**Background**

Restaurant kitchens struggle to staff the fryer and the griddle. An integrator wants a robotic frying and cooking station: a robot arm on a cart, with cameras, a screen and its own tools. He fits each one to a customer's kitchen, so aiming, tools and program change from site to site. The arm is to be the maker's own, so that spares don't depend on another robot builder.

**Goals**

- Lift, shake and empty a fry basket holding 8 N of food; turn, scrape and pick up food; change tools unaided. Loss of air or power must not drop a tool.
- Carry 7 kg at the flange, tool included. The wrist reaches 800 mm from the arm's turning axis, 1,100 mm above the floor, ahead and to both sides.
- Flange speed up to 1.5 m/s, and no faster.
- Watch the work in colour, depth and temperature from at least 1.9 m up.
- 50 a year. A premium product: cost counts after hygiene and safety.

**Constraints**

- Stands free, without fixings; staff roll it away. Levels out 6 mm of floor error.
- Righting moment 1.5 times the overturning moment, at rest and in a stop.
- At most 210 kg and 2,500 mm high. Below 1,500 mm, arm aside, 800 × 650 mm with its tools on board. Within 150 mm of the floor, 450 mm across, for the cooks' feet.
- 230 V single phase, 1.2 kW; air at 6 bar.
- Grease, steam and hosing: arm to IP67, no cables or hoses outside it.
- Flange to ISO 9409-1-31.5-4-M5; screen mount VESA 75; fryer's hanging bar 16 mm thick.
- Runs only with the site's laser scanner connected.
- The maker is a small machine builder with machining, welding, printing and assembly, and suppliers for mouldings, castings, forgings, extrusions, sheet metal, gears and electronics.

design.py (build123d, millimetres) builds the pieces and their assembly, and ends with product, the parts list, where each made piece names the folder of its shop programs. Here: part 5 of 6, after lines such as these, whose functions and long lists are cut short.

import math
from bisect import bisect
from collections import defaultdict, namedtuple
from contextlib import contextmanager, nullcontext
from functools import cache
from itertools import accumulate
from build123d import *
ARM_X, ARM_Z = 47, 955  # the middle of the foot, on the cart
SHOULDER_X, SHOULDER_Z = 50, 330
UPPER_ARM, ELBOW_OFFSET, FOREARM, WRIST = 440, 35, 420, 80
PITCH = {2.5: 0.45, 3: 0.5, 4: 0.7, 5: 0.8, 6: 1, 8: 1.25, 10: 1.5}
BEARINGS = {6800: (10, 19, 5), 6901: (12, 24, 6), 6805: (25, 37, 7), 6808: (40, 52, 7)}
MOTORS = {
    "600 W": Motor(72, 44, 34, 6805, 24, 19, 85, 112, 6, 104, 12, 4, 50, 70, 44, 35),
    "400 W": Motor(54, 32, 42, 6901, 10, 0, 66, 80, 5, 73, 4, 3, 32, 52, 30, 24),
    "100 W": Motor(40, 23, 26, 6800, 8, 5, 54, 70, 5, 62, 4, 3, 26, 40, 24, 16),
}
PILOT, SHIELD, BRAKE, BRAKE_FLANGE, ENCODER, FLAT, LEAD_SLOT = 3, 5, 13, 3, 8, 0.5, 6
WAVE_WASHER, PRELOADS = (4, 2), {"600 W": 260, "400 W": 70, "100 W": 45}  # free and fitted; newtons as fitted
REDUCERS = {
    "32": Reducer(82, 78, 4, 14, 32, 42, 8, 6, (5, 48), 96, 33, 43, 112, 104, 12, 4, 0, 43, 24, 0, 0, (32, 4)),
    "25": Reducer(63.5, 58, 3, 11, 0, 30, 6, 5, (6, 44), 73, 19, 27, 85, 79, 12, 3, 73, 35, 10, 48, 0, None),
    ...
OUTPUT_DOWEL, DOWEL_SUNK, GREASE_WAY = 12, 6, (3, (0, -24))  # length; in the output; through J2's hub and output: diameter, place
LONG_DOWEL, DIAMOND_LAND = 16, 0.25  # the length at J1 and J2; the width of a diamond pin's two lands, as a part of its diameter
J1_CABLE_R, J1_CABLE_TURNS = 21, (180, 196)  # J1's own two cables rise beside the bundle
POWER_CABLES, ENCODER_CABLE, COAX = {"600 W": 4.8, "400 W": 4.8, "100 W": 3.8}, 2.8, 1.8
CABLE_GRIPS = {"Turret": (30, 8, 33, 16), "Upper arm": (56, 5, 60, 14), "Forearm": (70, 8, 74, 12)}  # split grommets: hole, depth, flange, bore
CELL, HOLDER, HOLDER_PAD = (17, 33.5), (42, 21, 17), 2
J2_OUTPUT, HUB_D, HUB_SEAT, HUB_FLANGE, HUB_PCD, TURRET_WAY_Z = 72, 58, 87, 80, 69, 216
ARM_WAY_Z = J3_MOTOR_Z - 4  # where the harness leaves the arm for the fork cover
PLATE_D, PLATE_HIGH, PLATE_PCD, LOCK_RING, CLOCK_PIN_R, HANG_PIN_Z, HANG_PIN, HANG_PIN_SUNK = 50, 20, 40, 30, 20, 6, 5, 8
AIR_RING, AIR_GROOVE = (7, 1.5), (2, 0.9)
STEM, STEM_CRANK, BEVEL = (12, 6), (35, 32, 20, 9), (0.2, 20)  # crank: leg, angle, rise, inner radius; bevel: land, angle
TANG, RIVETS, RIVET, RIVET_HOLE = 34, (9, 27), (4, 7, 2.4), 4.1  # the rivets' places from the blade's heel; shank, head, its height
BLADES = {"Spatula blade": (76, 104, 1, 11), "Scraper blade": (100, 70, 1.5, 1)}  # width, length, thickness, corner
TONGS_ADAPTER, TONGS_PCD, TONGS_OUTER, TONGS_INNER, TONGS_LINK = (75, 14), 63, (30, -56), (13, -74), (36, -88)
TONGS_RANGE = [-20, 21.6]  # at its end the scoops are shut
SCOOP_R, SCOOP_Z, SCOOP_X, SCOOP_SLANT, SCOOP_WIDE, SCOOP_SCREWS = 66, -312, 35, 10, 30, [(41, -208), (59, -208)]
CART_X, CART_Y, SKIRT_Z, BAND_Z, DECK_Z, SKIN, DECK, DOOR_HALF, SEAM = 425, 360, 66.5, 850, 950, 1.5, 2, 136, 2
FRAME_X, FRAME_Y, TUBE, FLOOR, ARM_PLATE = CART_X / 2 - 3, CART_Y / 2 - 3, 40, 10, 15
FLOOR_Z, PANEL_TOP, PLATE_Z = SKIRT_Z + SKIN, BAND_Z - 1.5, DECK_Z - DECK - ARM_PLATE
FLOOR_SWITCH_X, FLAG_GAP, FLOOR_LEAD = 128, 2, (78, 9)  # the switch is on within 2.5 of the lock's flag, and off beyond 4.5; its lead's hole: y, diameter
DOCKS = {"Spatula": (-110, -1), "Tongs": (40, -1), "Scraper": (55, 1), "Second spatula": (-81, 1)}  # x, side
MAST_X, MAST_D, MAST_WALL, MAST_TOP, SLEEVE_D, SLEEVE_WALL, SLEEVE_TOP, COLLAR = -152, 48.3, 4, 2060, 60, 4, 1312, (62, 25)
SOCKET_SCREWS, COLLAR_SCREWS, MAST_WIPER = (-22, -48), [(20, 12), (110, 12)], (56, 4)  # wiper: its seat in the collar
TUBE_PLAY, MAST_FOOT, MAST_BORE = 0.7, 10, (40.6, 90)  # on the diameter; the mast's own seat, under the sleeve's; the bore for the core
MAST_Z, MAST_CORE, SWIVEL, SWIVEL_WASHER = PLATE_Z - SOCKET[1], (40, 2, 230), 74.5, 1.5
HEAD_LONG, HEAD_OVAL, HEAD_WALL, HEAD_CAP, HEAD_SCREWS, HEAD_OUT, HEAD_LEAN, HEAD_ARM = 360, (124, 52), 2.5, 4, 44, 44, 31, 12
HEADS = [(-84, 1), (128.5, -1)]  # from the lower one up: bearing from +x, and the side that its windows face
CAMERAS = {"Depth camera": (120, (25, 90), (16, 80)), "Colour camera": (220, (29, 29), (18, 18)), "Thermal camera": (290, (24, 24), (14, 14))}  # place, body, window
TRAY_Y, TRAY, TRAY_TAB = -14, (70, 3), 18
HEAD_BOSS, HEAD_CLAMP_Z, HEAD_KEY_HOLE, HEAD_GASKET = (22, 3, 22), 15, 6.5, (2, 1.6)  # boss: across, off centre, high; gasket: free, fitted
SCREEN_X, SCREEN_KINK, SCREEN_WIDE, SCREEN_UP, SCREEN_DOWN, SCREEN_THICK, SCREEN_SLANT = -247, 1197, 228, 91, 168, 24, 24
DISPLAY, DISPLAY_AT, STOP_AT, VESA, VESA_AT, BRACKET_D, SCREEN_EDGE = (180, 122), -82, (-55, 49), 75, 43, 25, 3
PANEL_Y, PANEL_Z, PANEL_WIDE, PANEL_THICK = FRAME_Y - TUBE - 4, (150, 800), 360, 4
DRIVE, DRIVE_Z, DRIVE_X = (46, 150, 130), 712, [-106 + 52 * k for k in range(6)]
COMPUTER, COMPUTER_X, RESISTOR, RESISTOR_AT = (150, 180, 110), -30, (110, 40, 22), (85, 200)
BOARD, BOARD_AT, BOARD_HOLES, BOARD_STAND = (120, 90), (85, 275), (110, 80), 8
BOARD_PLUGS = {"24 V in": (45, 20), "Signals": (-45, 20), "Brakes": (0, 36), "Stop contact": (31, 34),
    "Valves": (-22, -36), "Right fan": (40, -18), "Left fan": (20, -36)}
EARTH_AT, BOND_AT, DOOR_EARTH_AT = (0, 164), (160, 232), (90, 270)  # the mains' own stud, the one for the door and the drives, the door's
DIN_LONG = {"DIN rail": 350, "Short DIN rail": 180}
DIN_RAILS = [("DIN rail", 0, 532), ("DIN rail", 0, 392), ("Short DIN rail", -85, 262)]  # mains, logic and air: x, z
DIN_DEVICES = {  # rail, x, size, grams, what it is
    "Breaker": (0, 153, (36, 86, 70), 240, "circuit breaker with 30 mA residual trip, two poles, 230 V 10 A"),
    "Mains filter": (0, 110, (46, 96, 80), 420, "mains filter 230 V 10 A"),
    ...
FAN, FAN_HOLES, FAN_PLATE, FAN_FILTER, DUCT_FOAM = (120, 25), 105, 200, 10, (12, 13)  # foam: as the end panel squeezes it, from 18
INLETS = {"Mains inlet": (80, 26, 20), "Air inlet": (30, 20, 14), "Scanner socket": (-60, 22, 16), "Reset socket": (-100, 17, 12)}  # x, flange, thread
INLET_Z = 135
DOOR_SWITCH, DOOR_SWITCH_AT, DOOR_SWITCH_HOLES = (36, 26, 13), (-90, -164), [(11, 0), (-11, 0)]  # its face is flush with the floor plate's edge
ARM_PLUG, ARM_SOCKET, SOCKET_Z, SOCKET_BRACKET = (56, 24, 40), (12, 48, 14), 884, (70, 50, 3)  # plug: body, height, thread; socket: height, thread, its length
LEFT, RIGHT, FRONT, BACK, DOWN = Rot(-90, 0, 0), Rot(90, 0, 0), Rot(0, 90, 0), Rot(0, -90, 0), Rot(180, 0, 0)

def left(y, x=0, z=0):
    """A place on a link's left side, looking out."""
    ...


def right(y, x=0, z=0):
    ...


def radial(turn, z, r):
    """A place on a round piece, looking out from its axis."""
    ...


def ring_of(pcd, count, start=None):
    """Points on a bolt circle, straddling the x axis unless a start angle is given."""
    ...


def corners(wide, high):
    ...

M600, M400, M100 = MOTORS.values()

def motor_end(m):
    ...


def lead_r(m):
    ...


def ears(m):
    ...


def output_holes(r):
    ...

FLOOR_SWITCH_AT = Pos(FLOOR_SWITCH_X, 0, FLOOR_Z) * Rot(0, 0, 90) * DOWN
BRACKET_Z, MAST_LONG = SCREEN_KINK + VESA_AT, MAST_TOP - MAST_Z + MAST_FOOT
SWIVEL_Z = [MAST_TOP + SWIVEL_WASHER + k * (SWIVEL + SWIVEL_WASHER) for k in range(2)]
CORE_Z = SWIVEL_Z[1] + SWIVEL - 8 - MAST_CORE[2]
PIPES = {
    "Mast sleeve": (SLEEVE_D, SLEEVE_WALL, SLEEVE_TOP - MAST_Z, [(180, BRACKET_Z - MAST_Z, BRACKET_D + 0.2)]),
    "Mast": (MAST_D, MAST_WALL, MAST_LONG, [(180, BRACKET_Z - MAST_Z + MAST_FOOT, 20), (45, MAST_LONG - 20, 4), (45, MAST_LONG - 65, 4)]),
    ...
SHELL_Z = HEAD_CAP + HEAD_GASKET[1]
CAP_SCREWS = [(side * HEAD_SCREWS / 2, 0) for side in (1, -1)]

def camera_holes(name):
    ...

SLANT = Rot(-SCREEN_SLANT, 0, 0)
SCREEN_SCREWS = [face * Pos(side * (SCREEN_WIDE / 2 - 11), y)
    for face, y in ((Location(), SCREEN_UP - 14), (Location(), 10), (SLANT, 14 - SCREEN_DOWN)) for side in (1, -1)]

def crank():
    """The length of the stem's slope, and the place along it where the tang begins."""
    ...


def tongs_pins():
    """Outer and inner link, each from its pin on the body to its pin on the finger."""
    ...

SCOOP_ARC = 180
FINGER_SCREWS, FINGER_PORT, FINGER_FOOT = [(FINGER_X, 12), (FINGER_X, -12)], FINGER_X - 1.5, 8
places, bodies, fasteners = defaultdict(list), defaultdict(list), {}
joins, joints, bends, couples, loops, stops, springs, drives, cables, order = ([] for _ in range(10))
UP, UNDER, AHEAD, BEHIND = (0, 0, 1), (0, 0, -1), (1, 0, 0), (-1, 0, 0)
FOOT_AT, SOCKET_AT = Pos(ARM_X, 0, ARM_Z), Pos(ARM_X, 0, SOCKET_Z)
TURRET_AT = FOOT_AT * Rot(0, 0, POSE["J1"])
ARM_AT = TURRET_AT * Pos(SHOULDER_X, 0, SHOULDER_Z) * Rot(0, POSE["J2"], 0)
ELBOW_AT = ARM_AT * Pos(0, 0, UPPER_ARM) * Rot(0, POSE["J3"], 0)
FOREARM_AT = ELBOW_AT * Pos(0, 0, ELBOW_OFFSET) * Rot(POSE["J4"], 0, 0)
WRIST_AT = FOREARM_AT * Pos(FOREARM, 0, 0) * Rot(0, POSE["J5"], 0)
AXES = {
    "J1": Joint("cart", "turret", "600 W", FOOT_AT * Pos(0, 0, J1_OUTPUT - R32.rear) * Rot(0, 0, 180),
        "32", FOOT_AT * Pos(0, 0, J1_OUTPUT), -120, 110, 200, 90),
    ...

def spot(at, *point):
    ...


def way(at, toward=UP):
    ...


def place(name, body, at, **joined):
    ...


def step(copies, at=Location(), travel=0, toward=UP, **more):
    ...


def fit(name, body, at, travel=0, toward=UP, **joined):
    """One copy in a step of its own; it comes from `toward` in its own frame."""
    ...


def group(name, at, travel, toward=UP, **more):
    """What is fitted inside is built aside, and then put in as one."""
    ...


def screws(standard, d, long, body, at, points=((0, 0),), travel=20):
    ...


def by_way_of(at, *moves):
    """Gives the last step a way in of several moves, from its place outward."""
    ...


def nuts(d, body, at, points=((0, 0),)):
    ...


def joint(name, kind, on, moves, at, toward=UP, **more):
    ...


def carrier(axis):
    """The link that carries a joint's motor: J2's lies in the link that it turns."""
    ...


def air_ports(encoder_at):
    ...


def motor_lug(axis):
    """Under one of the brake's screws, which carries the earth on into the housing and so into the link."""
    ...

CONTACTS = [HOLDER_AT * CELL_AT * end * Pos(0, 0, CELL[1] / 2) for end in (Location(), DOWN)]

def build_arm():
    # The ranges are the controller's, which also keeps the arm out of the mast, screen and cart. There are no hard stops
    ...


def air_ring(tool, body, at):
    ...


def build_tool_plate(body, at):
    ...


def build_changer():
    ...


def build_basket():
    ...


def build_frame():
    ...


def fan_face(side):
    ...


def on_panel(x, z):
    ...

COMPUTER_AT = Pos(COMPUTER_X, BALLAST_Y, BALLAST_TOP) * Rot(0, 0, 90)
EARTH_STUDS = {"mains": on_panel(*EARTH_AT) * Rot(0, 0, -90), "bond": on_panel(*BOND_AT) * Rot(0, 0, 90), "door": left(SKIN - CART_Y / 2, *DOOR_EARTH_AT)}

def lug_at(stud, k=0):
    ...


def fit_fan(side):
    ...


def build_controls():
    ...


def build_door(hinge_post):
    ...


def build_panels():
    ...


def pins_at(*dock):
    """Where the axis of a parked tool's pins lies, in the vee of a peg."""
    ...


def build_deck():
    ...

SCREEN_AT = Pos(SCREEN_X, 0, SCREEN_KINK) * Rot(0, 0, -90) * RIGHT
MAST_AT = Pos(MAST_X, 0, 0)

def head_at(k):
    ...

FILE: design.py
def build_head(k):
    at = head_at(k)
    ends = {"Inner head cap": at, "Outer head cap": at * Pos(0, 0, HEAD_LONG) * DOWN}
    with group(f"head {k + 1}", at, 30):
        shell = fit("Head shell", "cart", at)
        for name, (z, _, _) in CAMERAS.items():
            fit(f"{name} window", "cart", at * left(HEAD_OVAL[1] / 2 - 2.4, z=z), 10, glue=shell)
        with group(f"cameras {k + 1}", at, HEAD_LONG + 10):
            tray = fit("Camera tray", "cart", at * left(TRAY_Y - TRAY[1], z=HEAD_LONG / 2))
            for end in ends.values():
                step([place("Clinch nut", "cart", end * Pos(*p, HEAD_CAP + 3 + TRAY[1]), press=tray) for p in CAP_SCREWS], end, 15)
            for name, (z, _, _) in CAMERAS.items():
                fit(name, "cart", at * left(TRAY_Y, z=z), 40)
                screws("ISO4762", 3, 8, "cart", at * left(TRAY_Y - TRAY[1], z=z) * DOWN, camera_holes(name))
        for name, end in ends.items():
            fit("Head gasket", "cart", end * Pos(0, 0, SHELL_Z - sum(HEAD_GASKET) / 2), 15, UNDER)
            fit(name, "cart", end, 30, UNDER)
            step([place("Sealing washer M5", "cart", end * DOWN * Pos(*p)) for p in CAP_SCREWS], end, 10, UNDER)
            screws("ISO7380", 5, 14, "cart", end * DOWN * Pos(0, 0, 1), CAP_SCREWS)
    screws("ISO4026", 5, 8, "cart", at * left(HEAD_ARM / 2 + 8, z=HEAD_CLAMP_Z))
    fit("Head plug", "cart", at * left(HEAD_OVAL[1] / 2, z=HEAD_CLAMP_Z), 15, press=shell, snap=shell)


def set_screws(d, long, at, holes, r):
    """Their tips bear on a tube of radius r."""
    for turn, z in holes:
        screws("ISO4026", d, long, "cart", at * radial(turn, z, r + long), travel=160 if d == 8 else 10)


def build_mast():
    foot, back = MAST_AT * Pos(0, 0, MAST_Z), SCREEN_AT * Pos(0, VESA_AT, -SCREEN_THICK)
    with group("sleeve", foot, 100):
        sleeve = fit("Mast sleeve", "cart", foot)
        collar = fit("Mast collar", "cart", MAST_AT * Pos(0, 0, SLEEVE_TOP), 20, weld=sleeve)
        stalk = fit("Screen stalk", "cart", MAST_AT * radial(180, BRACKET_Z, SLEEVE_D / 2 - SLEEVE_WALL), 20, weld=sleeve)
        fit("Screen plate", "cart", back * DOWN, 20, UNDER, weld=stalk)
    set_screws(8, 10, MAST_AT * Pos(0, 0, PLATE_Z), [(90, z) for z in SOCKET_SCREWS], SLEEVE_D / 2)
    for z in SOCKET_SCREWS:
        fit("Skirt plug", "cart", left(CART_Y / 2, MAST_X, PLATE_Z + z), 15, press="Deck-1", snap="Deck-1")
    mast_at = foot * Pos(0, 0, -MAST_FOOT)
    fit("Mast", "cart", mast_at, SLEEVE_TOP - MAST_Z + 50)
    set_screws(6, 6, MAST_AT * Pos(0, 0, SLEEVE_TOP), COLLAR_SCREWS, MAST_D / 2)
    fit("Mast wiper", "cart", MAST_AT * Pos(0, 0, SLEEVE_TOP + COLLAR[1]), MAST_TOP - SLEEVE_TOP, press=collar)
    fit("Mast core", "cart", MAST_AT * Pos(0, 0, CORE_Z), 100)
    set_screws(4, 4, mast_at, [(turn, z) for turn, z, d in PIPES["Mast"][3] if d == 4], MAST_CORE[0] / 2)
    for k, z in enumerate(SWIVEL_Z):
        at = MAST_AT * Pos(0, 0, z) * Rot(0, 0, HEADS[k][0])
        fit("Swivel washer", "cart", at * Pos(0, 0, -SWIVEL_WASHER), 160)
        with group(f"swivel {k + 1}", at, 160):
            swivel = fit("Head swivel", "cart", at)
            fit("Head arm", "cart", at * radial(0, SWIVEL / 2, MAST_BORE[0] / 2), 15, weld=swivel)
        set_screws(4, 4, at, [(turn, z) for turn, z, d in PIPES["Head swivel"][3] if d == 4], MAST_CORE[0] / 2)
        build_head(k)
    fit("Mast cap", "cart", MAST_AT * Pos(0, 0, SWIVEL_Z[1] + SWIVEL), 15, glue=swivel)

    fit("Screen back", "cart", SCREEN_AT)
    by_way_of(SCREEN_AT, (0, 0, 30), (0, 80, 0), (0, 0, 250))
    screws("ISO7380", 4, 12, "cart", back * Pos(0, 0, 3), corners(VESA, VESA))
    nuts(4, "cart", back * Pos(0, 0, -3) * DOWN, corners(VESA, VESA))
    stop_at = SCREEN_AT * Pos(*STOP_AT)
    with group("screen", SCREEN_AT, 30):
        housing = fit("Screen housing", "cart", SCREEN_AT)
        fit("Touch display", "cart", SCREEN_AT * SLANT * Pos(0, DISPLAY_AT), 40, UNDER, glue=housing)
        case, button = step([place("Stop switch", "cart", stop_at), place("Stop button", "stop button", stop_at)], stop_at, 25)
        fit("Stop switch nut", "cart", stop_at * Pos(0, 0, -3) * DOWN, 25)
    by_way_of(SCREEN_AT, (0, 0, 30), (0, 80, 0), (0, 0, 250))
    for at in SCREEN_SCREWS:
        screws("TAPPING", 2.9, 13, "cart", SCREEN_AT * at * Pos(0, 0, -SCREEN_THICK) * DOWN)
    joint("emergency stop", "slide", "cart", "stop button", stop_at, UNDER, range=[0, 4], holds_by=[case, button])


def build_blade_tool(body, under, blade):
    """The blade's flat face looks away from the tool's axis, toward the griddle; its bevel looks up."""
    disc_at, (_, long, thick, _) = under * Pos(0, 0, -4), BLADES[blade]
    stem_at = disc_at * Rot(0, 0, 90) * FRONT * Pos(0, 0, -STEM[1] / 2)
    heel = stem_at * Pos(crank()[1], 0, STEM_CRANK[2] + STEM[1] + thick)
    with group(f"{body} stem", under, 20, UNDER):
        stem = fit("Stem", body, stem_at)
        air_ring(fit("Tool disc", body, under, 20, weld=stem), body, under)
        fit(blade, body, heel * Pos(long / 2, 0) * DOWN, 20, UNDER)
        step([place(f"Rivet {RIVET[0]}x{STEM[1] + thick:g}", body, heel * Pos(x, 0)) for x in RIVETS], heel, 20)
    screws("ISO7380", 4, 12, body, disc_at * DOWN, ring_of(PLATE_PCD, 4))


def build_tongs(under):
    high, hands = TONGS_ADAPTER[1], {"right": under, "left": under * Rot(0, 0, 180)}
    with group("tongs adapter", under, 20, UNDER):
        adapter = fit("Tongs adapter", "tongs", under)
        air_ring(adapter, "tongs", under)
        fit("Air O-ring", "tongs", under * Pos(0, 0, 0.4 * AIR_RING[1] - high), 10, UNDER, press=adapter)
    screws("ISO4762", 4, 12, "tongs", under * Pos(0, 0, 8 - high) * DOWN, ring_of(PLATE_PCD, 4))
    unit = [place("Tongs body", "tongs", under)]
    (outer_top, outer_foot), (inner_top, inner_foot) = tongs_pins()
    for hand, at in hands.items():
        outer, inner, finger = (f"{hand} {part}" for part in ("outer link", "inner link", "finger"))
        unit += [place(f"Tongs {part}", f"{hand} {part}", at) for part in ("outer link", "inner link", "finger")]
        joint(f"{hand} jaw", "hinge", "tongs", outer, at * Pos(outer_top) * LEFT, range=TONGS_RANGE)
        joint(inner, "hinge", "tongs", inner, at * Pos(inner_top) * LEFT, range=TONGS_RANGE)
        joint(finger, "hinge", outer, finger, at * Pos(outer_foot) * LEFT, range=[-end for end in TONGS_RANGE[::-1]])
        loops.append({"between": [finger, inner], "at": spot(at * Pos(inner_foot)), "axis": way(at * LEFT)})
    drives.append({"joint": "right jaw", "by": unit[:2], "rated": 2.8, "peak": 3, "speed": 60})
    couples.append({"follows": "left jaw", "drive": "right jaw", "ratio": 1, "between": [unit[4], unit[1]], "unit": True})
    step(unit, under, 20, UNDER)
    screws("ISO4762", 4, 12, "tongs", under * Pos(0, 0, -8), ring_of(TONGS_PCD, 4), 35)
    for (hand, at), slant in zip(hands.items(), (SCOOP_SLANT, -SCOOP_SLANT)):
        finger, side = f"{hand} finger", f"{hand.capitalize()} scoop side"
        with group(f"{hand} scoop", at, 70, UNDER):
            rim_at = at * RIGHT * Pos(SCOOP_X, SCOOP_Z) * Rot(0, 0, slant + 90 - SCOOP_ARC / 2) * Pos(0, 1 - SCOOP_R) * Rot(-90, 0, 0)
            rim = fit("Scoop rim", finger, rim_at)
            fit(side, finger, at * right(SCOOP_WIDE / 2), 15, weld=rim)
            fit(side, finger, at * right(-SCOOP_WIDE / 2 - 2), 15, UNDER, weld=rim)
        for face in (left, right):
            for x, z in SCOOP_SCREWS:
                screws("ISO7380", 3, 8, finger, at * face(SCOOP_WIDE / 2 + 2, x, z))


def park_tools():
    for tool, (x, side) in DOCKS.items():
        body = tool.lower()
        top = Pos(pins_at(x, side)) * Pos(0, 0, HANG_PIN_Z) * Rot(0, 0, 90 + 90 * side)  # its y looks at the rail
        under, off = top * Pos(0, 0, -PLATE_HIGH), (0, -0.6, 0.8)
        with group(body, top, 280, off):
            build_tool_plate(body, top * DOWN)
            if tool == "Tongs":
                build_tongs(under)
            else:
                build_blade_tool(body, under, "Scraper blade" if tool == "Scraper" else "Spatula blade")
        joint(f"{body} lift", "slide", "cart", body, top, off, range=[0, 280], loose=True)


def copies(name, shape):
    return [at * shape for at in places[name]]


def lay_out():
    hinge_post = build_frame()
    build_controls()
    build_door(hinge_post)
    fit_fan(1)  # once the hinge beside it is welded
    build_panels()
    build_deck()
    build_arm()
    build_changer()
    build_basket()
    build_mast()
    park_tools()
    wire_arm()
    wire_cabinet()
    wire_mast()


# ================================================================ Cables
# Supply rails:
#   230 V 10 A   inlet, whose plug is the disconnector, breaker and filter; then both supplies, and the two contactors in series ahead of
#                the six servo drives; every terminal is finger-safe
#   325 V DC     the drives' links are joined, so that all six brake into the one resistor, which J2's drive switches
#   earth        inlet to a stud of its own on the control panel, which is welded to the frame; a second stud bonds the door and the drives;
#                panels and deck are bare steel, screwed to the frame; each motor's earth core ends on a lug on its housing, which bonds its link
#   24 V 10 A    Supply 24 V, through the buffer to six fuses: 1 A the scanner's socket; 1 A the network switch; 2 A the safety relay, with its
#                switches, reset and contactors; 2 A the motion computer, which works the output board's switches and the ejector's valve, and
#                reads the switch on the tool's air; 4 A the drives' logic; 6 A the output board, varnished and fused again at 4 A, with six
#                brakes, two valves and two fans
#   12 V 20 A    Supply 12 V, to one fuse: 15 A the vision computer, whose current-limited ports feed the display and the cameras
#   3.6 V        a fused cell in the base backs the encoders, by way of J1's plug and a pair in each encoder's cable
#   air, 6 bar   inlet and regulator; the normally shut valve frees the tool lock; the ejector
#   air, 1 bar   tool regulator; the normally open valve closes fingers or tongs, and a non-return valve shuts that air in, so that neither a
#                power cut nor a pulled hose drops anything; on falling pressure the arm sets its load down
#   vacuum       the ejector sucks on that valve's exhaust, and so opens the fingers
# Each motor has two fine-stranded torsion cables, each with a braided screen that is bonded all round at drive, arm plug and motor. The 600 V
# power cable has three phases (0.5 mm2, or 0.14 for a small motor), two brake cores and an earth of 0.75 mm2, which has 0.05 ohm to the wrist.
# The encoder's cable has three twisted pairs: data, 5 V and the cell's. Their crimped contacts are threaded through the joints, and then
# clicked into the plugs. All part at the arm plug, which passes the harness hole.
# Each camera has one stock coax lead, whose MMCX plug is 4 thick, and so passes the head's arm beside the two leads that lie there.
# The stop button, the door switch, the floor switch, the buffer and the kitchen's laser scanner each have two channels into the safety relay:
# the arm doesn't start without a scanner on its socket, nor on its wheels. The relay at once makes the drives ramp down. After RAMP it opens
# both contactors, so that the drives lose their power, and breaks the brakes' rail on the output board, so that they close on a standing arm.
# A power cut ends in the same ramp: the buffer keeps the motion computer and the drives' logic alive and the brakes open; the drives live on their links' charge.
# Only a button on the kitchen's wall resets the relay. It hangs outside the scanner's field, in sight of the arm, and plugs into the reset socket.
# J5's and J6's cables and the hoses part at plugs under the elbow's top cover, so that J4's belt can be changed; not drawn
BEND = 3.3  # bend radius, in diameters
LEADS = ("red plastic", "black plastic")
# Where each motor's power and encoder cables lie in the bundle: how far out from its middle, and at what bearing.
LANES = {"J1": [(J1_CABLE_R, turn) for turn in J1_CABLE_TURNS], "J2": [(5.5, 7), (6.5, 44)], "J3": [(5.5, 166), (6.5, 128)],
    "J4": [(3.3, 60), (5.5, 96)], "J5": [(4, 218), (3.3, 122)], "J6": [(4, 276), (4.5, 323)]}


def on(body, at, *points):
    return [(body, Vector(spot(at, *p)), None) for p in points]


def cable(d, finish, route):
    """Lays a cable along a route of (body, corner, radius), rounding each corner."""
    ways = [(b[1] - a[1]).normalized() for a, b in zip(route, route[1:])]
    through = [(*route[0][:2], ways[0])]
    for (body, corner, radius), a, b in zip(route[1:], ways, ways[1:]):
        back = (radius or BEND * d) * math.tan(math.radians(a.get_angle(b)) / 2)
        through += [(body, corner - a * back, a), (body, corner + b * back, b)] if back > 0.3 else [(body, corner, a)]
    through.append((*route[-1][:2], ways[-1]))
    cables.append({"d": d, "finish": finish, "through": [[body, [round(c, 2) for c in p], [round(c, 4) for c in w]] for body, p, w in through]})


def lane(trunk, out, turn):
    """The route of one strand of a bundle that starts upright, so far out from its middle and at such a bearing."""
    ways = [(b[1] - a[1]).normalized() for a, b in zip(trunk, trunk[1:])]
    side, route = Vector(out, 0, 0).rotate(Axis.Z, turn), []
    for (body, corner, radius), a, b in zip(trunk, ways[:1] + ways, ways + ways[-1:]):
        shifted, inward = side - a * (side.dot(a + b) / a.dot(a + b)), b - a * a.dot(b)
        route.append((body, corner + shifted, radius - side.dot(inward.normalized()) if inward.length > 1e-6 else None))
        side = shifted - b * shifted.dot(b)
    return route


def bundle(radius, body, at, *points):
    return [(body, corner, radius) for _, corner, _ in on(body, at, *points)]


def plug_frame(axis):
    """On the brake's back, where the motor's plug stands on the +x side."""
    return AXES[axis].motor_at * Pos(0, 0, motor_end(MOTORS[AXES[axis].motor]) - SHIELD - BRAKE)


def wire_motor(axis):
    m, body, at = MOTORS[AXES[axis].motor], carrier(axis), plug_frame(axis)
    r, brake, inner = lead_r(m), m.brake / 2, m.encoder / 2
    cable(2.6, "orange plastic", on(body, at, (r, 0, BRAKE + SHIELD + 2), (r, 0, 0)))
    cable(0.9, "blue plastic", on(body, at, (math.sqrt(brake**2 - 16), 4, 6), (brake + 3, 4, 6), (brake + 3, 4, 0)))
    cable(1.6, "grey plastic", on(body, at, (inner, 0, -ENCODER / 2), (inner + 3, 0, -ENCODER / 2)))
    cable(1.5, "yellow green plastic", on(body, motor_lug(axis), (9, 0, 1.2)) + on(body, at, (r + 0.5, -5, 8), (r + 0.5, -5, 0)))


def wire_arm():
    """The bundle crosses each joint on its axis, and is gripped only in the deck, the turret, the upper arm and the forearm.
    Each joint's twist spreads over the 300 to 500 of loose wires between two grips."""
    wide, narrow = 22, 16.5
    to_j2 = bundle(wide, "cart", SOCKET_AT, (0, 0, ARM_SOCKET[0] + ARM_PLUG[1]), (0, 0, 80)) + bundle(wide, "turret", TURRET_AT, (0, 0, TURRET_WAY_Z),
        (0, -101, TURRET_WAY_Z), (SHOULDER_X, -101, SHOULDER_Z)) + bundle(wide, "upper arm", ARM_AT, (0, -50, 0))
    to_j3 = to_j2 + bundle(wide, "upper arm", ARM_AT, (0, -50, 46), (0, -20, 78), (0, -20, 130))
    to_j4 = to_j3 + bundle(narrow, "upper arm", ARM_AT, (0, -20, ARM_WAY_Z), (0, -92, ARM_WAY_Z),
        (0, -92, UPPER_ARM)) + bundle(narrow, "elbow", ELBOW_AT, (0, -39, 0))
    to_j5 = to_j4 + bundle(narrow, "elbow", ELBOW_AT, (-6, -39, ELBOW_OFFSET), (-6, 0, ELBOW_OFFSET)) + bundle(narrow, "forearm", FOREARM_AT, (195, 0, 0))
    trunk = to_j5 + bundle(narrow, "forearm", FOREARM_AT, (235, -26, 0), (300, -58.5, 0), (FOREARM, -58.5, 0)) + bundle(narrow, "wrist", WRIST_AT, (0, -34, 0))
    plug = lambda axis, *points: on(carrier(axis), plug_frame(axis), *points)
    strands = {  # how far a motor's cables stay in the bundle, and the way of each from there to the plug
        "J1": (1, [on("cart", FOOT_AT, (*ring_of(2 * J1_CABLE_R, 1, turn)[0], 8)) + plug("J1", (33, y, -ENCODER - 14), (33, y, -ENCODER))
            for turn, y in zip(J1_CABLE_TURNS, (-1, 4))]),
        "J2": (len(to_j2), [plug("J2", (36, 0, -ENCODER)), plug("J2", (38, 5, -ENCODER))]),
        "J3": (len(to_j3), [plug("J3", (70, y, -4), (M400.body / 2 - 1.5, y, -4)) for y in (-2, 3)]),
        "J4": (len(to_j4), [plug("J4", (x, 39, -4), (x, 7, -4)) for x in (19, 23)]),
        "J5": (len(to_j5), [plug("J5", (45, y, -4), (M100.body / 2 - 1.5, y, -4)) for y in (-2, 2)]),
        "J6": (len(trunk) - 1, [plug("J6", (x, 15, z), (x, 7, z)) for x, z in ((22.5, -5), (19, -2))]),
    }
    under = SOCKET_Z - ARM_SOCKET[2]
    for k, (axis, (count, tails)) in enumerate(strands.items()):
        kinds = (POWER_CABLES[AXES[axis].motor], "orange plastic", 0), (ENCODER_CABLE, "green plastic", 5)
        for (d, finish, aside), beside, tail in zip(kinds, LANES[axis], tails):
            route, y, z = lane(trunk, *beside)[:count], 20 + 12 * k + aside, 812 + 8 * k + aside
            rise = route[0][1]
            cable(d, finish, on("cart", Location(), (DRIVE_X[k], y, DRIVE_Z + DRIVE[1] / 2), (DRIVE_X[k], y, z), (rise.X, rise.Y, z), (rise.X, rise.Y, under)))
            cable(d, finish, route + tail)
        wire_motor(axis)
    (x, valve_top), (_, level) = terminal("Valve block", 0, 1)
    for k, (port_at, turn) in enumerate(zip(air_ports(plug_frame("J6")), (340, 160))):
        route, (barb, _, _) = lane(trunk, 1.05, turn)[:-1], spot(WRIST_AT.inverse() * port_at)
        y, rise, up = 80 + 8 * k, route[0][1], -1 - 2.4 * k
        supply = on("cart", Location(), (x, y, valve_top), (x, y, level + 3 * k), (rise.X, -30, level + 3 * k), (rise.X, -30, 810), (rise.X, rise.Y, 850))
        cable(2, "blue plastic", supply + on("cart", Location(), (rise.X, rise.Y, under)))
        cable(2, "blue plastic", route + on("wrist", WRIST_AT, (up, -20.8 - 2.2 * k, 0), (barb, -20.8 - 2.2 * k, 0)) + on("wrist", port_at, (0, 0, 6)))
    for finish, contact, z in zip(LEADS, CONTACTS, (62, 58)):
        end = on("cart", contact, (0, 0, (HOLDER[0] - CELL[1]) / 2), (0, 0, 9.5))
        side = end[1][1].X - ARM_X
        cable(1.4, finish, end + on("cart", FOOT_AT, (side, 52, z), *[(-33, 44, z)] * (side > 0), (-33, 26, z), (-33, 7, z)))


def terminal(name, dx, side):
    """A place on the top (1) or bottom (-1) of a unit on the panel, and the level that its wire runs at."""
    if name in DIN_DEVICES:
        rail, x, (_, high, _), *_ = DIN_DEVICES[name]
        z, row = DIN_RAILS[rail][2], max(size[1] for on_rail, _, size, *_ in DIN_DEVICES.values() if on_rail == rail)
    else:
        x, z, high = (*RESISTOR_AT, RESISTOR[1]) if name == "Braking resistor" else (DRIVE_X[name], DRIVE_Z, DRIVE[1])
        row = high
    return [(x + dx, z + side * high / 2), (x + dx, z + side * (row / 2 + 10))]


def wire(d, finish, y, a, b):
    """Between two terminals; from one row to another it goes round the side of the panel."""
    (ax, az), (bx, bz) = a[-1], b[-1]
    if abs(az - bz) < 32:
        level = az if (a[1][1] - a[0][1]) * (az - bz) > 0 else bz
        path = [a[0], (ax, level), (bx, level), b[0]]
    else:
        edge = math.copysign(FRAME_X - 22, ax + bx)
        path = [*a, (edge, az), (edge, bz), *b[::-1]]
    cable(d, finish, on("cart", Location(), *[(x, y, z) for x, z in path]))


def into_computer(x, y):
    """Down onto a port on the vision computer's lid."""
    return on("cart", COMPUTER_AT, (y, -x, COMPUTER[2] + 20), (y, -x, COMPUTER[2]))

def wire_cabinet():
    mains, control, data, hose = (3, "brown plastic"), (2.4, "blue plastic"), (3, "green plastic"), (3, "blue plastic")
    t = terminal
    for kind, y, a, b in (
        (mains, 110, t("Breaker", 0, 1), t("Mains filter", 8, 1)), (mains, 104, t("Mains filter", -10, -1), t("Supply 24 V", 15, -1)),
        (mains, 98, t("Mains filter", 0, -1), t("Supply 12 V", 15, -1)),
        (mains, 92, t("Mains filter", 10, -1), t("First contactor", 10, -1)), (mains, 110, t("First contactor", 0, 1), t("Second contactor", 0, 1)),
        (mains, 86, t("Second contactor", 0, 1), t(0, -12, -1)),
        *((mains, 70, t(k, 8, -1), t(k + 1, -12, -1)) for k in range(5)), *((data, 50, t(k, 8, -1), t(k + 1, -12, -1)) for k in range(5)),
        *((control, 36, t(k, 8, -1), t(k + 1, -12, -1)) for k in range(5)), *((mains, 100, t(k, 8, -1), t(k + 1, -12, -1)) for k in range(5)),
        (control, 36, t("Safety relay", 6, 1), t(0, -12, -1)), (control, 94, t("Fuses 24 V", 4, 1), t(5, 8, -1)),
        (control, 116, t("Safety relay", 10, 1), t("First contactor", 0, -1)), (control, 110, t("Safety relay", 10, 1), t("Second contactor", 0, -1)),
        *(((2.4, finish), y, t("Supply 24 V", 0, -1), t("Buffer", -10, 1)) for finish, y in zip(LEADS, (80, 76))),
        *(((2.4, finish), y, t("Buffer", 10, 1), t("Fuses 24 V", 14, 1)) for finish, y in zip(LEADS, (110, 114))),
        (control, 116, t("Fuses 24 V", -4, -1), t("Safety relay", 16, -1)), (control, 122, t("Fuses 24 V", -12, -1), t("Network switch", 0, -1)),
        (control, 52, t("Buffer", 0, -1), t("Safety relay", 10, -1)),
        *(((3, finish), y, t("Supply 12 V", -15, -1), t("Fuses 12 V", 0, 1)) for finish, y in zip(LEADS, (86, 82))),
        *(((2.4, finish), y, t("Fuses 24 V", -20, -1), t("Motion computer", 0, -1)) for finish, y in zip(LEADS, (104, 100))),
        (data, 56, t("Motion computer", -20, 1), t(0, -12, -1)), (data, 110, t("Motion computer", 20, -1), t("Network switch", -6, -1)),
        (mains, 120, t(1, 8, -1), t("Braking resistor", 50, 1)), (control, 46, t("Motion computer", 0, 1), t("Safety relay", 6, 1)),
        (hose, 100, t("Air regulator", 0, 1), t("Valve block", 18, 1)), (hose, 112, t("Air regulator", 12, 1), t("Tool regulator", -6, 1)),
        (hose, 96, t("Tool regulator", 6, 1), t("Valve block", -18, 1)), (hose, 120, t("Air regulator", -12, 1), t("Vacuum ejector", 0, 1)),
        (hose, 120, t("Vacuum ejector", -4, -1), t("Valve block", 18, -1)), (control, 78, t("Motion computer", -8, -1), t("Vacuum ejector", 0, 1)),
        (control, 90, t("Motion computer", 22, -1), t("Tool regulator", 0, 1)),
    ):
        wire(*kind, y, a, b)

    board = on_panel(*BOARD_AT) * Pos(0, 0, BOARD_STAND + 1.6)
    to = lambda y, end: on("cart", Location(), *[(x, y, z) for x, z in end[::-1]])
    feed = [((3, finish), y, t("Fuses 12 V", 0, -1), x) for finish, y, x in zip(LEADS, (92, 86), (60, 54))]
    for kind, y, end, x in (*feed, (data, 74, t("Network switch", 6, -1), 40)):
        cable(*kind, to(y, end)[::-1] + into_computer(x, 50))
    edge, blades = FRAME_X - 28, FAN_FILTER + 12
    for name, d, height, rest in (
        ("24 V in", 3, 20, to(104, t("Fuses 24 V", 20, -1))),
        ("Signals", 3, 36, to(84, t("Motion computer", 35, -1))),
        ("Brakes", 3, 84, on("cart", Location(), (edge, 40, 325), (edge, 40, 627)) + to(40, t(5, 0, -1))),
        ("Stop contact", 3, 78, to(45, t("Safety relay", 4, -1))),
        ("Valves", 1.5, 26, on("cart", Location(), (10, 104, 202)) + to(104, t("Valve block", 0, -1))),
        ("Right fan", 1.5, 34, on("cart", fan_face(1), (-35, -400, blades), (-35, -FAN[0] / 2, blades))),
        ("Left fan", 1.5, 70, on("cart", Location(), (-150, 53, 320), (-150, 80, 320)) + on("cart", fan_face(-1), (80, 15, blades), (FAN[0] / 2, 15, blades))),
    ):
        x, y = BOARD_PLUGS[name]
        route = on("cart", board, (x, y, 0), (x, y, height)) + rest
        if d < 3:
            for finish, shift in zip(LEADS, (1, -1)):
                cable(d, finish, [(body, p + Vector(1.3 * shift * (k < len(route) - 1 or name != "Left fan"), 0,
                    0.9 * shift * (0 < k < len(route) - 1 or name == "Left fan" and k > 0)), None) for k, (body, p, _) in enumerate(route)])
        else:
            cable(d, "blue plastic", route)

    inlet = lambda name, y, dx=0: on("cart", Location(), (INLETS[name][0] + dx, CART_Y / 2 - 14, INLET_Z), (INLETS[name][0] + dx, y, INLET_Z))
    rising = lambda y, end: to(y, [end[0], (end[0][0], INLET_Z)])
    cable(7, "black rubber", inlet("Mains inlet", 100) + rising(100, t("Breaker", 0, -1)))
    cable(6, "blue plastic", inlet("Air inlet", 90) + rising(90, t("Air regulator", 0, -1)))
    lug = lambda body, stud, k=0, out=30: on(body, lug_at(EARTH_STUDS[stud], k), (out, 0, 2.3), (15, 0, 2.3))
    for route in (
        inlet("Mains inlet", PANEL_Y - 3.3, -6) + lug("cart", "mains", out=EARTH_AT[1] - INLET_Z),
        lug("door", "door")[::-1] + on("cart", Location(), (128, -120, 230), (140, -60, 215), (165, 90, 180)) + lug("cart", "bond", 1),
        lug("cart", "bond")[::-1] + on("cart", Location(), (edge + 8, 124, 300), (edge + 8, 124, 627)) + to(124, t(5, -8, -1)),
    ):
        cable(3, "yellow green plastic", route)
    (x, y), z, lead = DOOR_SWITCH_AT, FLOOR_Z + FLOOR + DOOR_SWITCH[2] / 2, FLOOR_LEAD[0]
    at_door = on("cart", Location(), (x - DOOR_SWITCH[0] / 2, y, z), (-155, y, z), (-155, y, 205), (-155, 70, 205))
    at_floor = on("cart", FLOOR_SWITCH_AT, (DOOR_SWITCH[0] / 2, 0, DOOR_SWITCH[2] / 2), (30, 0, DOOR_SWITCH[2] / 2), (55, 0, 16), (lead, 0, 16), (lead, 0, -50))
    for start, end in ((at_door, t("Safety relay", -2, -1)), (at_floor, t("Safety relay", -6, -1)),
        (inlet("Scanner socket", 106), t("Safety relay", -10, -1)), (inlet("Reset socket", 114), t("Safety relay", -14, -1))):
        corner = start[-1][1]
        cable(4, "yellow plastic", start + on("cart", Location(), (-edge, corner.Y, corner.Z), (-edge, corner.Y, end[1][1] - 4), (end[0][0], corner.Y, end[1][1] - 4),
            (end[0][0], corner.Y, end[0][1])))
    fused = t("Fuses 24 V", 12, -1)
    cable(*control, inlet("Scanner socket", 82, 4) + on("cart", Location(), (12, 82, INLET_Z), (12, 82, 310)) + to(82, fused))


def wire_mast():
    down = lambda x, y, port_x: on("cart", MAST_AT, (x, y, 840), (x, y - 40, 780), (x, y - 40, 420)) + into_computer(port_x, 0)
    for k in range(len(HEADS)):
        head = head_at(k)
        for n, (z, (wide, long), _) in enumerate(CAMERAS.values()):
            (x, y), (u, v) = ring_of(2.2, 3, 90)[n], ring_of(16, 6, 0)[3 * k + n]
            side = math.copysign(wide / 2 + 14, x)
            camera = on("cart", head, (x, y, z - long / 2)) if n == 0 else on("cart", head,
                (side - math.copysign(14, x), y, z), (side, y, z), (side, y, 60), (x, y, 30))
            corner = on("cart", head, (x, y, -HEAD_OUT + 4 - 8 * k))
            below = on("cart", MAST_AT, (corner[0][1].X - MAST_X, corner[0][1].Y, MAST_TOP - 20), (u, v, MAST_TOP - 50))
            cable(COAX, "black plastic", camera + corner + below + down(u, v, 8 * (3 * k + n) - 66))
    stalk = lambda x, y: on("cart", SCREEN_AT, (x, VESA_AT + y, -14), (x, VESA_AT + y, SCREEN_X - MAST_X + 13))
    cable(3.5, "black plastic", on("cart", SCREEN_AT * SLANT, (3, DISPLAY_AT + DISPLAY[1] / 2 + 5, -7), (3, -3, -7)) + stalk(3, -3) + down(-13, -3, -10))
    (x, top), (_, level) = terminal("Safety relay", -10, 1)
    cable(3.5, "grey plastic", on("cart", SCREEN_AT, (STOP_AT[0] + 11, STOP_AT[1], -13)) + stalk(-3, 3) + on("cart", MAST_AT, (-13, 3, 840), (-13, 3, level + 50))
        + on("cart", Location(), (x, 50, level + 10), (x, 50, top)))


def made(material, finish, **more):
    return {"material": material, "finish": finish, **more}


def bought(what, finish=None, grams=None, **more):
    return {"bought": what, **({"finish": finish, "grams": grams} if finish else {}), **more}


def tapped(d, at, points, deep):
    return [{"male": False, "d": d, "pitch": PITCH[d], "from": spot(at, *p), "to": spot(at, *p, -deep)} for p in points]


def thread(d, z0, z1, male=False):
    return [{"male": male, "d": d, "pitch": PITCH.get(d, 1.5), "from": [0, 0, z0], "to": [0, 0, z1]}]


def reducer(size, what, housing, output, cam):
    """The three parts of one unit, which share its grams."""
    r, what = REDUCERS[size], f"{what}, with crossed roller bearing"
    return {f"Reducer housing {size}": bought(what, "blackened steel", housing), f"Wave generator {size}": bought(what, "steel", cam),
        f"Flexspline {size}": bought(what, "steel", output, threads=tapped(r.out_screw, Location(), output_holes(r), r.plate - 1))}


def folder_of(name):
    return name.lower().replace(" ", "_")


ARM_POLES = "36 poles 250 V 10 A, six screened inserts of six poles, screen clamps and two air ways"
MOTOR_POLES = "keyed hybrid plug with screen clamp, six power poles and a screened insert of six"
LOCK_UNIT = "sprung pedal floor lock with latch and switch flag, 68 high"
FINGER_UNIT = "pneumatic bellows finger with a hooked tip, 1 bar to close, vacuum to open"
TONGS_UNIT = "two-finger gripper with a spring-return pneumatic cylinder 56, 1 bar, and a rack and pinion gearbox that works both jaws"
PIECES = {
    # Cart
    "Floor plate": made("stainless steel 304", "stainless steel"),
    "Post": made("stainless steel 304", "stainless steel"),
    "End rail": made("stainless steel 304", "stainless steel"),
    "Back rail": made("stainless steel 304", "stainless steel"),
    "Fan plate": made("stainless steel 304", "stainless steel"),
    "Outlet plate": made("stainless steel 304", "stainless steel"),
    "Control panel": made("stainless steel 304", "stainless steel"),
    "Arm plate": made("stainless steel 304", "stainless steel"),
    "Back panel": made("stainless steel 304", "stainless steel"),
    "End panel": made("stainless steel 304", "stainless steel"),
    "Outlet panel": made("stainless steel 304", "stainless steel"),
    "Door": made("stainless steel 304", "stainless steel"),
    "Door rib": made("stainless steel 304", "stainless steel"),
    "Hinge rib": made("stainless steel 304", "stainless steel"),
    "Deck": made("stainless steel 304", "stainless steel"),
    "Rail": made("stainless steel 304", "stainless steel"),
    "Rail stay": made("stainless steel 304", "stainless steel"),
    "Dock peg": made("stainless steel 304", "stainless steel"),
    "Dock rest": made("stainless steel 304", "stainless steel"),
    "Ballast": made("mild steel S235", "grey paint"),
    "Riser": made("aluminium 6061-T6", "black anodised"),
    "Deck stud": bought("weld stud ISO 13918 M5 x 25", "stainless steel", 4, threads=thread(5, 1, 25, True)),
    "Deck washer": bought("heavy washer DIN 7349 M5", "stainless steel", 2.4),
    "Harness grommet": bought("split cable entry grommet 60", "black rubber", 70, material="rubber EPDM"),
    "Mast grommet": bought("grommet 64 for tube 60", "dark grey rubber", 4, material="rubber EPDM"),
    "Skirt plug": bought("blanking plug 10", "grey rubber", 0.5, material="silicone"),
    "Castor plate": bought("levelling castor 56, 250 kg, foot travel 16", "zinc steel", 190),
    "Castor body": bought("levelling castor 56, 250 kg, foot travel 16", "dark grey paint", 360),
    "Castor foot": bought("levelling castor 56, 250 kg, foot travel 16", "dark grey rubber", 60),
    "Castor wheel": bought("levelling castor 56, 250 kg, foot travel 16", "black plastic", 70),
    "Floor lock frame": bought(LOCK_UNIT, "stainless steel", 900),
    "Floor lock foot": bought(LOCK_UNIT, "stainless steel", 650),
    "Floor lock pedal": bought(LOCK_UNIT, "stainless steel", 680),
    "Latch case": bought("weld-on flush slide latch with detent", "stainless steel", 90),
    "Latch slide": bought("weld-on flush slide latch with detent", "stainless steel", 50),
    "Latch bolt": bought("weld-on flush slide latch with detent", "stainless steel", 20),
    "Seam seal": bought("self-adhesive edge seal for 1.5 sheet", "black rubber", 8, material="rubber EPDM"),
    "Hinge door leaf": bought("concealed weld-on hinge 50", "stainless steel", 45),
    "Hinge post leaf": bought("concealed weld-on hinge 50", "stainless steel", 60),
    # Controls
    "Fan": bought("fan 24 V 8 W, 120 x 25, 110 Pa", "black plastic", 220),
    "Fan filter": bought("filter frame 120 with washable grease mat", "black plastic", 45),
    "Door switch": bought("inductive safety switch 24 V, two channels", "yellow plastic", 60),
    "Floor switch": bought("inductive safety switch 24 V, two channels, IP69", "yellow plastic", 60),
    "Floor grommet": bought("grommet 9 for cable 4", "black rubber", 1, material="rubber EPDM"),
    "Socket bracket": made("stainless steel 304", "stainless steel"),
    "Arm socket": bought(f"keyed hybrid panel socket M48, {ARM_POLES}", "nickel", 110,
        threads=thread(ARM_SOCKET[1], 0, -ARM_SOCKET[2], True) + thread(ARM_PLUG[2], ARM_SOCKET[0], 2)),
    "Arm socket nut": bought("lock nut M48 x 1.5", "nickel", 25, threads=thread(ARM_SOCKET[1], 0, 5)),
    "Arm plug": bought(f"keyed hybrid plug with coupling ring, {ARM_POLES}", "nickel", 140, threads=thread(ARM_PLUG[2], 0, -8, True)),
    "Duct foam": bought("self-adhesive foam strip 12 x 18", "black foam", 6, material="foam"),
    "Earth stud": bought("earthing weld stud M5 x 10 with flange 12", "stainless steel", 2, threads=thread(5, 1, 10, True)),
    "Earth lug": bought("ring terminal M5", "tin", 1, material="copper"),
    "Servo drive": bought("servo drive 230 V 750 W with fieldbus and safety-rated limits on position, speed and torque", "dark grey plastic", 900),
    "Vision computer": bought("vision computer 12 V 150 W with six coaxial camera ports", "black anodised", 3200),
    "Braking resistor": bought("braking resistor 50 ohm 100 W", "aluminium", 220),
    **{name: bought(f"DIN rail 35 x 7.5, {long} long", "zinc steel", long // 3) for name, long in DIN_LONG.items()},
    **{name: bought(what, "light grey plastic", grams) for name, (*_, grams, what) in DIN_DEVICES.items()},
    "Board spacer": bought("nylon spacer 3.2 x 6 x 8", "white plastic", 0.2),
    "Output board": made("FR4", "green"),
    "Mains inlet": bought("panel inlet M20, 230 V 16 A, three poles", "black plastic", 25, threads=thread(20, 0, -14, True)),
    "Mains inlet nut": bought("lock nut M20 x 1.5", "black plastic", 2, threads=thread(20, 0, 5)),
    "Air inlet": bought("bulkhead push-in air fitting M14", "nickel", 22, threads=thread(14, 0, -14, True)),
    "Air inlet nut": bought("lock nut M14 x 1.5", "nickel", 6, threads=thread(14, 0, 5)),
    "Scanner socket": bought("panel socket M12, eight poles, 24 V, for a safety laser scanner", "nickel", 18, threads=thread(16, 0, -14, True)),
    "Scanner socket nut": bought("lock nut M16 x 1.5", "nickel", 6, threads=thread(16, 0, 5)),
    "Reset socket": bought("panel socket M8, four poles, 24 V, for a lit reset button", "nickel", 10, threads=thread(12, 0, -14, True)),
    "Reset socket nut": bought("lock nut M12 x 1.5", "nickel", 4, threads=thread(12, 0, 5)),
    # Links and covers
    "Base": made("aluminium A356", "white paint"),
    "Turret": made("aluminium A356", "white paint"),
    "Upper arm": made("aluminium A356", "white paint"),
    "Elbow": made("aluminium A356", "white paint"),
    "Forearm root": made("aluminium A356", "white paint"),
    "Forearm": made("aluminium A356", "white paint"),
    "Wrist": made("aluminium A356", "white paint"),
    "Turret cover": made("aluminium A356", "white paint"),
    "Turret cover gasket": made("rubber NBR", "light grey rubber"),
    "Fork cover": made("aluminium A356", "white paint"),
    "Fork cover gasket": made("rubber NBR", "light grey rubber"),
    "Cable cover": made("aluminium A356", "white paint"),
    "Cable cover gasket": made("rubber NBR", "light grey rubber"),
    "Elbow top cover": made("aluminium A356", "white paint"),
    "Elbow top cover gasket": made("rubber NBR", "light grey rubber"),
    "Elbow back cover": made("aluminium A356", "white paint"),
    "Elbow back cover gasket": made("rubber NBR", "light grey rubber"),
    "Forearm cover": made("aluminium A356", "white paint"),
    "Forearm cover gasket": made("rubber NBR", "light grey rubber"),
    "Hatch": made("aluminium 6061-T6", "white paint"),
    "Hatch gasket": made("rubber NBR", "light grey rubber"),
    "Shoulder cover": made("aluminium 6061-T6", "white paint"),
    "Shoulder cover gasket": made("rubber NBR", "light grey rubber"),
    "Nose cap": made("aluminium 6061-T6", "white paint"),
    "Floor plug": bought("blind grommet 54", "white rubber", 12, material="rubber EPDM"),
    "Sealing washer M4": bought("sealing washer 4.1 x 8 x 0.5", "white plastic", 0.1, material="PA6"),
    "Holder pad": bought("adhesive rubber pad 42 x 21 x 2", "black rubber", 2, material="rubber EPDM"),
    "Cell holder": bought("holder for a 2/3 A cell, with leads, 0.5 A fuse and blocking diode", "black plastic", 8, material="ABS"),
    "Cell contact": bought("holder for a 2/3 A cell, with leads, 0.5 A fuse and blocking diode", "nickel", 1, material="phosphor bronze"),
    "Encoder cell": bought("lithium primary cell ER17335, 3.6 V", "blue plastic", 16),
    # Drives
    "Motor housing 600 W": made("aluminium 6061-T6", "black anodised"),
    "End shield 600 W": made("aluminium 6061-T6", "black anodised"),
    "Motor shaft 600 W": made("alloy steel 42CrMo4", "steel"),
    "Stator 600 W": bought("frameless servo motor 230 V 600 W, 1.9 N m", "copper", 620),
    "Rotor 600 W": bought("frameless servo motor 230 V 600 W, 1.9 N m", "nickel", 165),
    "Brake 600 W": bought("spring-applied brake 70, 2.5 N m, 24 V 10 W", "blackened steel", 260,
        threads=tapped(2.5, Pos(0, 0, -BRAKE) * DOWN, ears(MOTORS["600 W"]), 5)),
    "Brake disc 600 W": bought("spring-applied brake 70, 2.5 N m, 24 V 10 W", "steel", 40),
    "Encoder 600 W": bought("safety-rated absolute encoder 44, 17 bit, 5 V", "red plastic", 35),
    "Code disc 600 W": bought("safety-rated absolute encoder 44, 17 bit, 5 V", "steel", 5),
    "Motor plug 600 W": bought(f"{MOTOR_POLES}, for a 600 W motor", "nickel", 6),
    "Motor housing 400 W": made("aluminium 6061-T6", "black anodised"),
    "End shield 400 W": made("aluminium 6061-T6", "black anodised"),
    "Motor shaft 400 W": made("alloy steel 42CrMo4", "steel"),
    "Stator 400 W": bought("frameless servo motor 230 V 400 W, 1.27 N m", "copper", 430),
    "Rotor 400 W": bought("frameless servo motor 230 V 400 W, 1.27 N m", "nickel", 130),
    "Brake 400 W": bought("spring-applied brake 52, 1.3 N m, 24 V 7 W", "blackened steel", 150,
        threads=tapped(2.5, Pos(0, 0, -BRAKE) * DOWN, ears(MOTORS["400 W"]), 5)),
    "Brake disc 400 W": bought("spring-applied brake 52, 1.3 N m, 24 V 7 W", "steel", 25),
    "Encoder 400 W": bought("safety-rated absolute encoder 30, 17 bit, 5 V", "red plastic", 20),
    "Code disc 400 W": bought("safety-rated absolute encoder 30, 17 bit, 5 V", "steel", 5),
    "Motor plug 400 W": bought(f"{MOTOR_POLES}, for a 400 W motor", "nickel", 6),
    "Motor housing 100 W": made("aluminium 6061-T6", "black anodised"),
    "End shield 100 W": made("aluminium 6061-T6", "black anodised"),
    "Motor shaft 100 W": made("alloy steel 42CrMo4", "steel"),
    "Stator 100 W": bought("frameless servo motor 230 V 100 W, 0.46 N m", "copper", 140),
    "Rotor 100 W": bought("frameless servo motor 230 V 100 W, 0.46 N m", "nickel", 34),
    "Brake 100 W": bought("spring-applied brake 40, 0.32 N m, 24 V 4 W", "blackened steel", 70,
        threads=tapped(2.5, Pos(0, 0, -BRAKE) * DOWN, ears(MOTORS["100 W"]), 5)),
    "Brake disc 100 W": bought("spring-applied brake 40, 0.32 N m, 24 V 4 W", "steel", 10),
    "Encoder 100 W": bought("safety-rated absolute encoder 24, 17 bit, 5 V", "red plastic", 12),
    "Code disc 100 W": bought("safety-rated absolute encoder 24, 17 bit, 5 V", "steel", 5),
    "Motor plug 100 W": bought(f"{MOTOR_POLES}, for a 100 W motor", "nickel", 6),
    "Lead bush": bought("insulating bush 2.7 x 3.4 x 8", "black rubber", 0.1, material="silicone"),
    **{f"Wave washer {size}": bought(f"nested wave spring for bearing {m.bearing}, {WAVE_WASHER[0]} high, {PRELOADS[size]} N at {WAVE_WASHER[1]}",
        "steel", grams, material="spring steel", flexible=True) for (size, m), grams in zip(MOTORS.items(), (0.8, 0.5, 0.4))},
    **{f"Snap ring {size}": bought(f"snap ring SB {BEARINGS[m.bearing][1]} for a bore", "blackened steel", 1, material="spring steel") for size, m in MOTORS.items()},
    "Motor earth lug": bought("ring terminal M3", "tin", 0.3, material="copper"),
    **reducer("32", "flat strain wave reducer, size 32, 120:1, 151 N m average, 247 peak, 445 momentary", 1520, 520, 360),
    **reducer("25", "flat strain wave reducer, size 25, 100:1, input shaft, 75 N m average, 110 peak, 184 momentary", 590, 320, 290),
    **reducer("17 hollow", "strain wave reducer, size 17, 80:1, hollow input shaft, 27 N m average, 43 peak, 87 momentary", 400, 170, 110),
    **reducer("17", "flat strain wave reducer, size 17, 100:1, input shaft, 27 N m average, 37 peak, 71 momentary", 195, 125, 140),
    **reducer("14 flange", "compact strain wave reducer, size 14, 100:1, 11 N m average, 28 peak, 54 momentary", 190, 65, 45),
    "Outer ring 6800": bought("ball bearing 6800 C3, 10 x 19 x 5, sealed", "steel", 3.5),
    "Inner ring 6800": bought("ball bearing 6800 C3, 10 x 19 x 5, sealed", "steel", 2),
    "Outer ring 6901": bought("ball bearing 6901 C3, 12 x 24 x 6, sealed", "steel", 7),
    "Inner ring 6901": bought("ball bearing 6901 C3, 12 x 24 x 6, sealed", "steel", 4),
    "Outer ring 6805": bought("ball bearing 6805 C3, 25 x 37 x 7, sealed", "steel", 13),
    "Inner ring 6805": bought("ball bearing 6805 C3, 25 x 37 x 7, sealed", "steel", 9),
    "Outer ring 6808": bought("ball bearing 6808, 40 x 52 x 7, sealed", "steel", 22),
    "Inner ring 6808": bought("ball bearing 6808, 40 x 52 x 7, sealed", "steel", 13),
    "Elbow pulley": made("aluminium 6061-T6", "aluminium"),
    "Wrist pulley": made("aluminium 6061-T6", "aluminium"),
    "Hollow pulley": made("aluminium 6061-T6", "aluminium"),
    "J3 belt": bought("toothed belt HTD 475-5M-9", "black rubber", 16, material="rubber CR"),
    "J4 belt": bought("toothed belt HTD 186-3M-6", "black rubber", 3, material="rubber CR"),
    "J5 belt": bought("toothed belt HTD 411-3M-6", "black rubber", 6, material="rubber CR"),
    "Trunnion 6808": made("stainless steel 303", "stainless steel"),
    "Trunnion 6805": made("stainless steel 303", "stainless steel"),
    "Shoulder hub": made("aluminium 7075-T6", "aluminium"),
    "J1 guard tube": made("stainless steel 303", "stainless steel"),
    "J4 guard tube": made("stainless steel 303", "stainless steel"),
    **{f"{link} cable grip": bought(f"split grommet {hole} for a bundle of {bore}", "black rubber", round(hole**2 * deep / 1000), material="rubber EPDM")
        for link, (hole, deep, _, bore) in CABLE_GRIPS.items()},
    "Lip seal 24x32": bought("shaft seal 24 x 32 x 4", "black rubber", 3, material="rubber FKM"),
    "Lip seal 22x32": bought("shaft seal 22 x 32 x 4", "black rubber", 3, material="rubber FKM"),
    "Lip seal 8x14": bought("shaft seal 8 x 14 x 3", "black rubber", 1, material="rubber FKM"),
    "Lip seal 40x48": bought("shaft seal 40 x 48 x 4", "black rubber", 4, material="rubber FKM"),
    "Lip seal 25x33": bought("shaft seal 25 x 33 x 4", "black rubber", 4, material="rubber FKM"),
    "Lip seal 40x50": bought("shaft seal 40 x 50 x 4", "black rubber", 4, material="rubber FKM"),
    "J1 face seal": bought("axial lip seal 150 x 160", "light grey rubber", 22, material="rubber FKM"),
    "J2 face seal": bought("axial lip seal 80 x 88", "light grey rubber", 6, material="rubber FKM"),
    "J3 face seal": bought("axial lip seal 75 x 82", "light grey rubber", 7, material="rubber FKM"),
    "J4 face seal": bought("axial lip seal 81 x 88", "light grey rubber", 6, material="rubber FKM"),
    "J5 face seal": bought("axial lip seal for a groove 58 x 66", "light grey rubber", 4, material="rubber FKM"),
    "Seal carrier": made("aluminium 6061-T6", "aluminium"),
    # Changer and tools
    "Tool flange": made("stainless steel 303", "stainless steel"),
    "Changer body": made("aluminium 6061-T6", "white paint", set=True),
    "Piston": made("stainless steel 420", "stainless steel"),
    "Lock spring": made("stainless steel 304", "stainless steel"),
    "Spring seat": made("stainless steel 304", "stainless steel"),
    "Air block": made("brass C360", "brass"),
    "Outer air pipe": made("stainless steel 304", "stainless steel"),
    "Inner air pipe": made("stainless steel 304", "stainless steel"),
    "Air block spacer": bought("brass spacer 2.7 x 5 x 7", "brass", 0.8),
    "Hose barb": bought("barb fitting M3 for hose 2 x 1.2", "nickel", 0.6, threads=thread(3, 0, -3.5, True)),
    "Outer pipe O-ring": bought("ORING 4x1"),
    "Inner pipe O-ring": bought("ORING 2.5x1"),
    "Spigot O-ring": bought("ORING 18.5x1"),
    "Piston O-ring": bought("ORING 13.5x1.5"),
    "Air O-ring": bought("ORING 7x1.5"),
    "Lock ball": bought("BALL 5"),
    "Tool plate": made("aluminium 6061-T6", "gold anodised"),
    "Lock ring": made("stainless steel 420", "stainless steel"),
    "Hanging pin": made("stainless steel 303", "stainless steel"),
    "Rest pin": bought("hardened stainless dowel ISO 8734 5 x 24", "stainless steel", 3.7),
    "Clocking pin": bought("hardened and ground stainless diamond dowel pin 4 m6 x 22 with tapered nose", "stainless steel", 1.8),
    "Clocking bush": bought("hardened stainless drill bush DIN 179 A 4 x 7 x 12", "stainless steel", 2.4),
    "Dowel 3x12": bought("ISO2338 3x12"),
    "Dowel 4x12": bought("ISO2338 4x12"),
    "Dowel 5x10": bought("ISO2338 5x10"),
    "Dowel 5x16": bought("ISO2338 5x16"),
    "Dowel 6x12": bought("ISO2338 6x12"),
    "Dowel 6x30": bought("ISO2338 6x30"),
    **{f"Diamond pin {d}x{long}": bought(f"hardened and ground diamond dowel pin {d} m6 x {long}, head {DOWEL_SUNK} long", "steel", grams)
        for d, long, grams in ((3, OUTPUT_DOWEL, 0.5), (4, OUTPUT_DOWEL, 0.9), (5, LONG_DOWEL, 2.1), (6, OUTPUT_DOWEL, 2.1))},
    "Gripper hub": made("aluminium 6061-T6", "black anodised"),
    "Tongue": made("aluminium 6061-T6", "black anodised"),
    "Soft finger foot": bought(FINGER_UNIT, "black rubber", 8, material="silicone", threads=tapped(3, DOWN, FINGER_SCREWS, 7)),
    "Soft finger": bought(FINGER_UNIT, "black rubber", 37, material="silicone", flexible=True),
    "Grip": made("aluminium 6061-T6", "black anodised"),
    "Basket floor": made("stainless steel 304", "stainless steel"),
    "Basket front": made("stainless steel 304", "stainless steel"),
    "Basket side": made("stainless steel 304", "stainless steel"),
    "Handle arm": made("stainless steel 304", "stainless steel"),
    "Basket link": made("stainless steel 304", "stainless steel"),
    "Brace": made("stainless steel 304", "stainless steel"),
    "Tool disc": made("stainless steel 304", "stainless steel"),
    "Stem": made("stainless steel 304", "stainless steel"),
    "Scoop rim": made("stainless steel 304", "stainless steel"),
    "Spatula blade": made("stainless spring steel 301", "stainless steel"),
    "Scraper blade": made("stainless spring steel 301", "stainless steel"),
    "Rivet 4x7": bought("RIVET 4x7", material="stainless steel 304"),
    "Rivet 4x7.5": bought("RIVET 4x7.5", material="stainless steel 304"),
    "Right scoop side": made("stainless steel 304", "stainless steel"),
    "Left scoop side": made("stainless steel 304", "stainless steel"),
    "Link spacer": bought("stainless spacer 5.3 x 10 x 3", "stainless steel", 1.3),
    "Tongs adapter": made("aluminium 6061-T6", "black anodised"),
    "Tongs body": bought(TONGS_UNIT, "black anodised",
        600, threads=tapped(4, Pos(0, 0, -TONGS_ADAPTER[1]), ring_of(TONGS_PCD, 4), 9)),
    "Tongs outer link": bought(TONGS_UNIT, "black anodised", 60),
    "Tongs inner link": bought(TONGS_UNIT, "black anodised", 35),
    "Tongs finger": bought(TONGS_UNIT, "black anodised", 70,
        threads=[t for side in (left, right) for x, z in SCOOP_SCREWS for t in tapped(3, side(SCOOP_WIDE / 2, x, z), [(0, 0)], 7)]),
    # Mast, heads and screen
    "Mast sleeve": made("stainless steel 304", "stainless steel"),
    "Mast": made("stainless steel 304", "stainless steel"),
    "Mast core": made("stainless steel 304", "stainless steel"),
    "Head swivel": made("stainless steel 304", "stainless steel"),
    "Head arm": made("stainless steel 304", "stainless steel"),
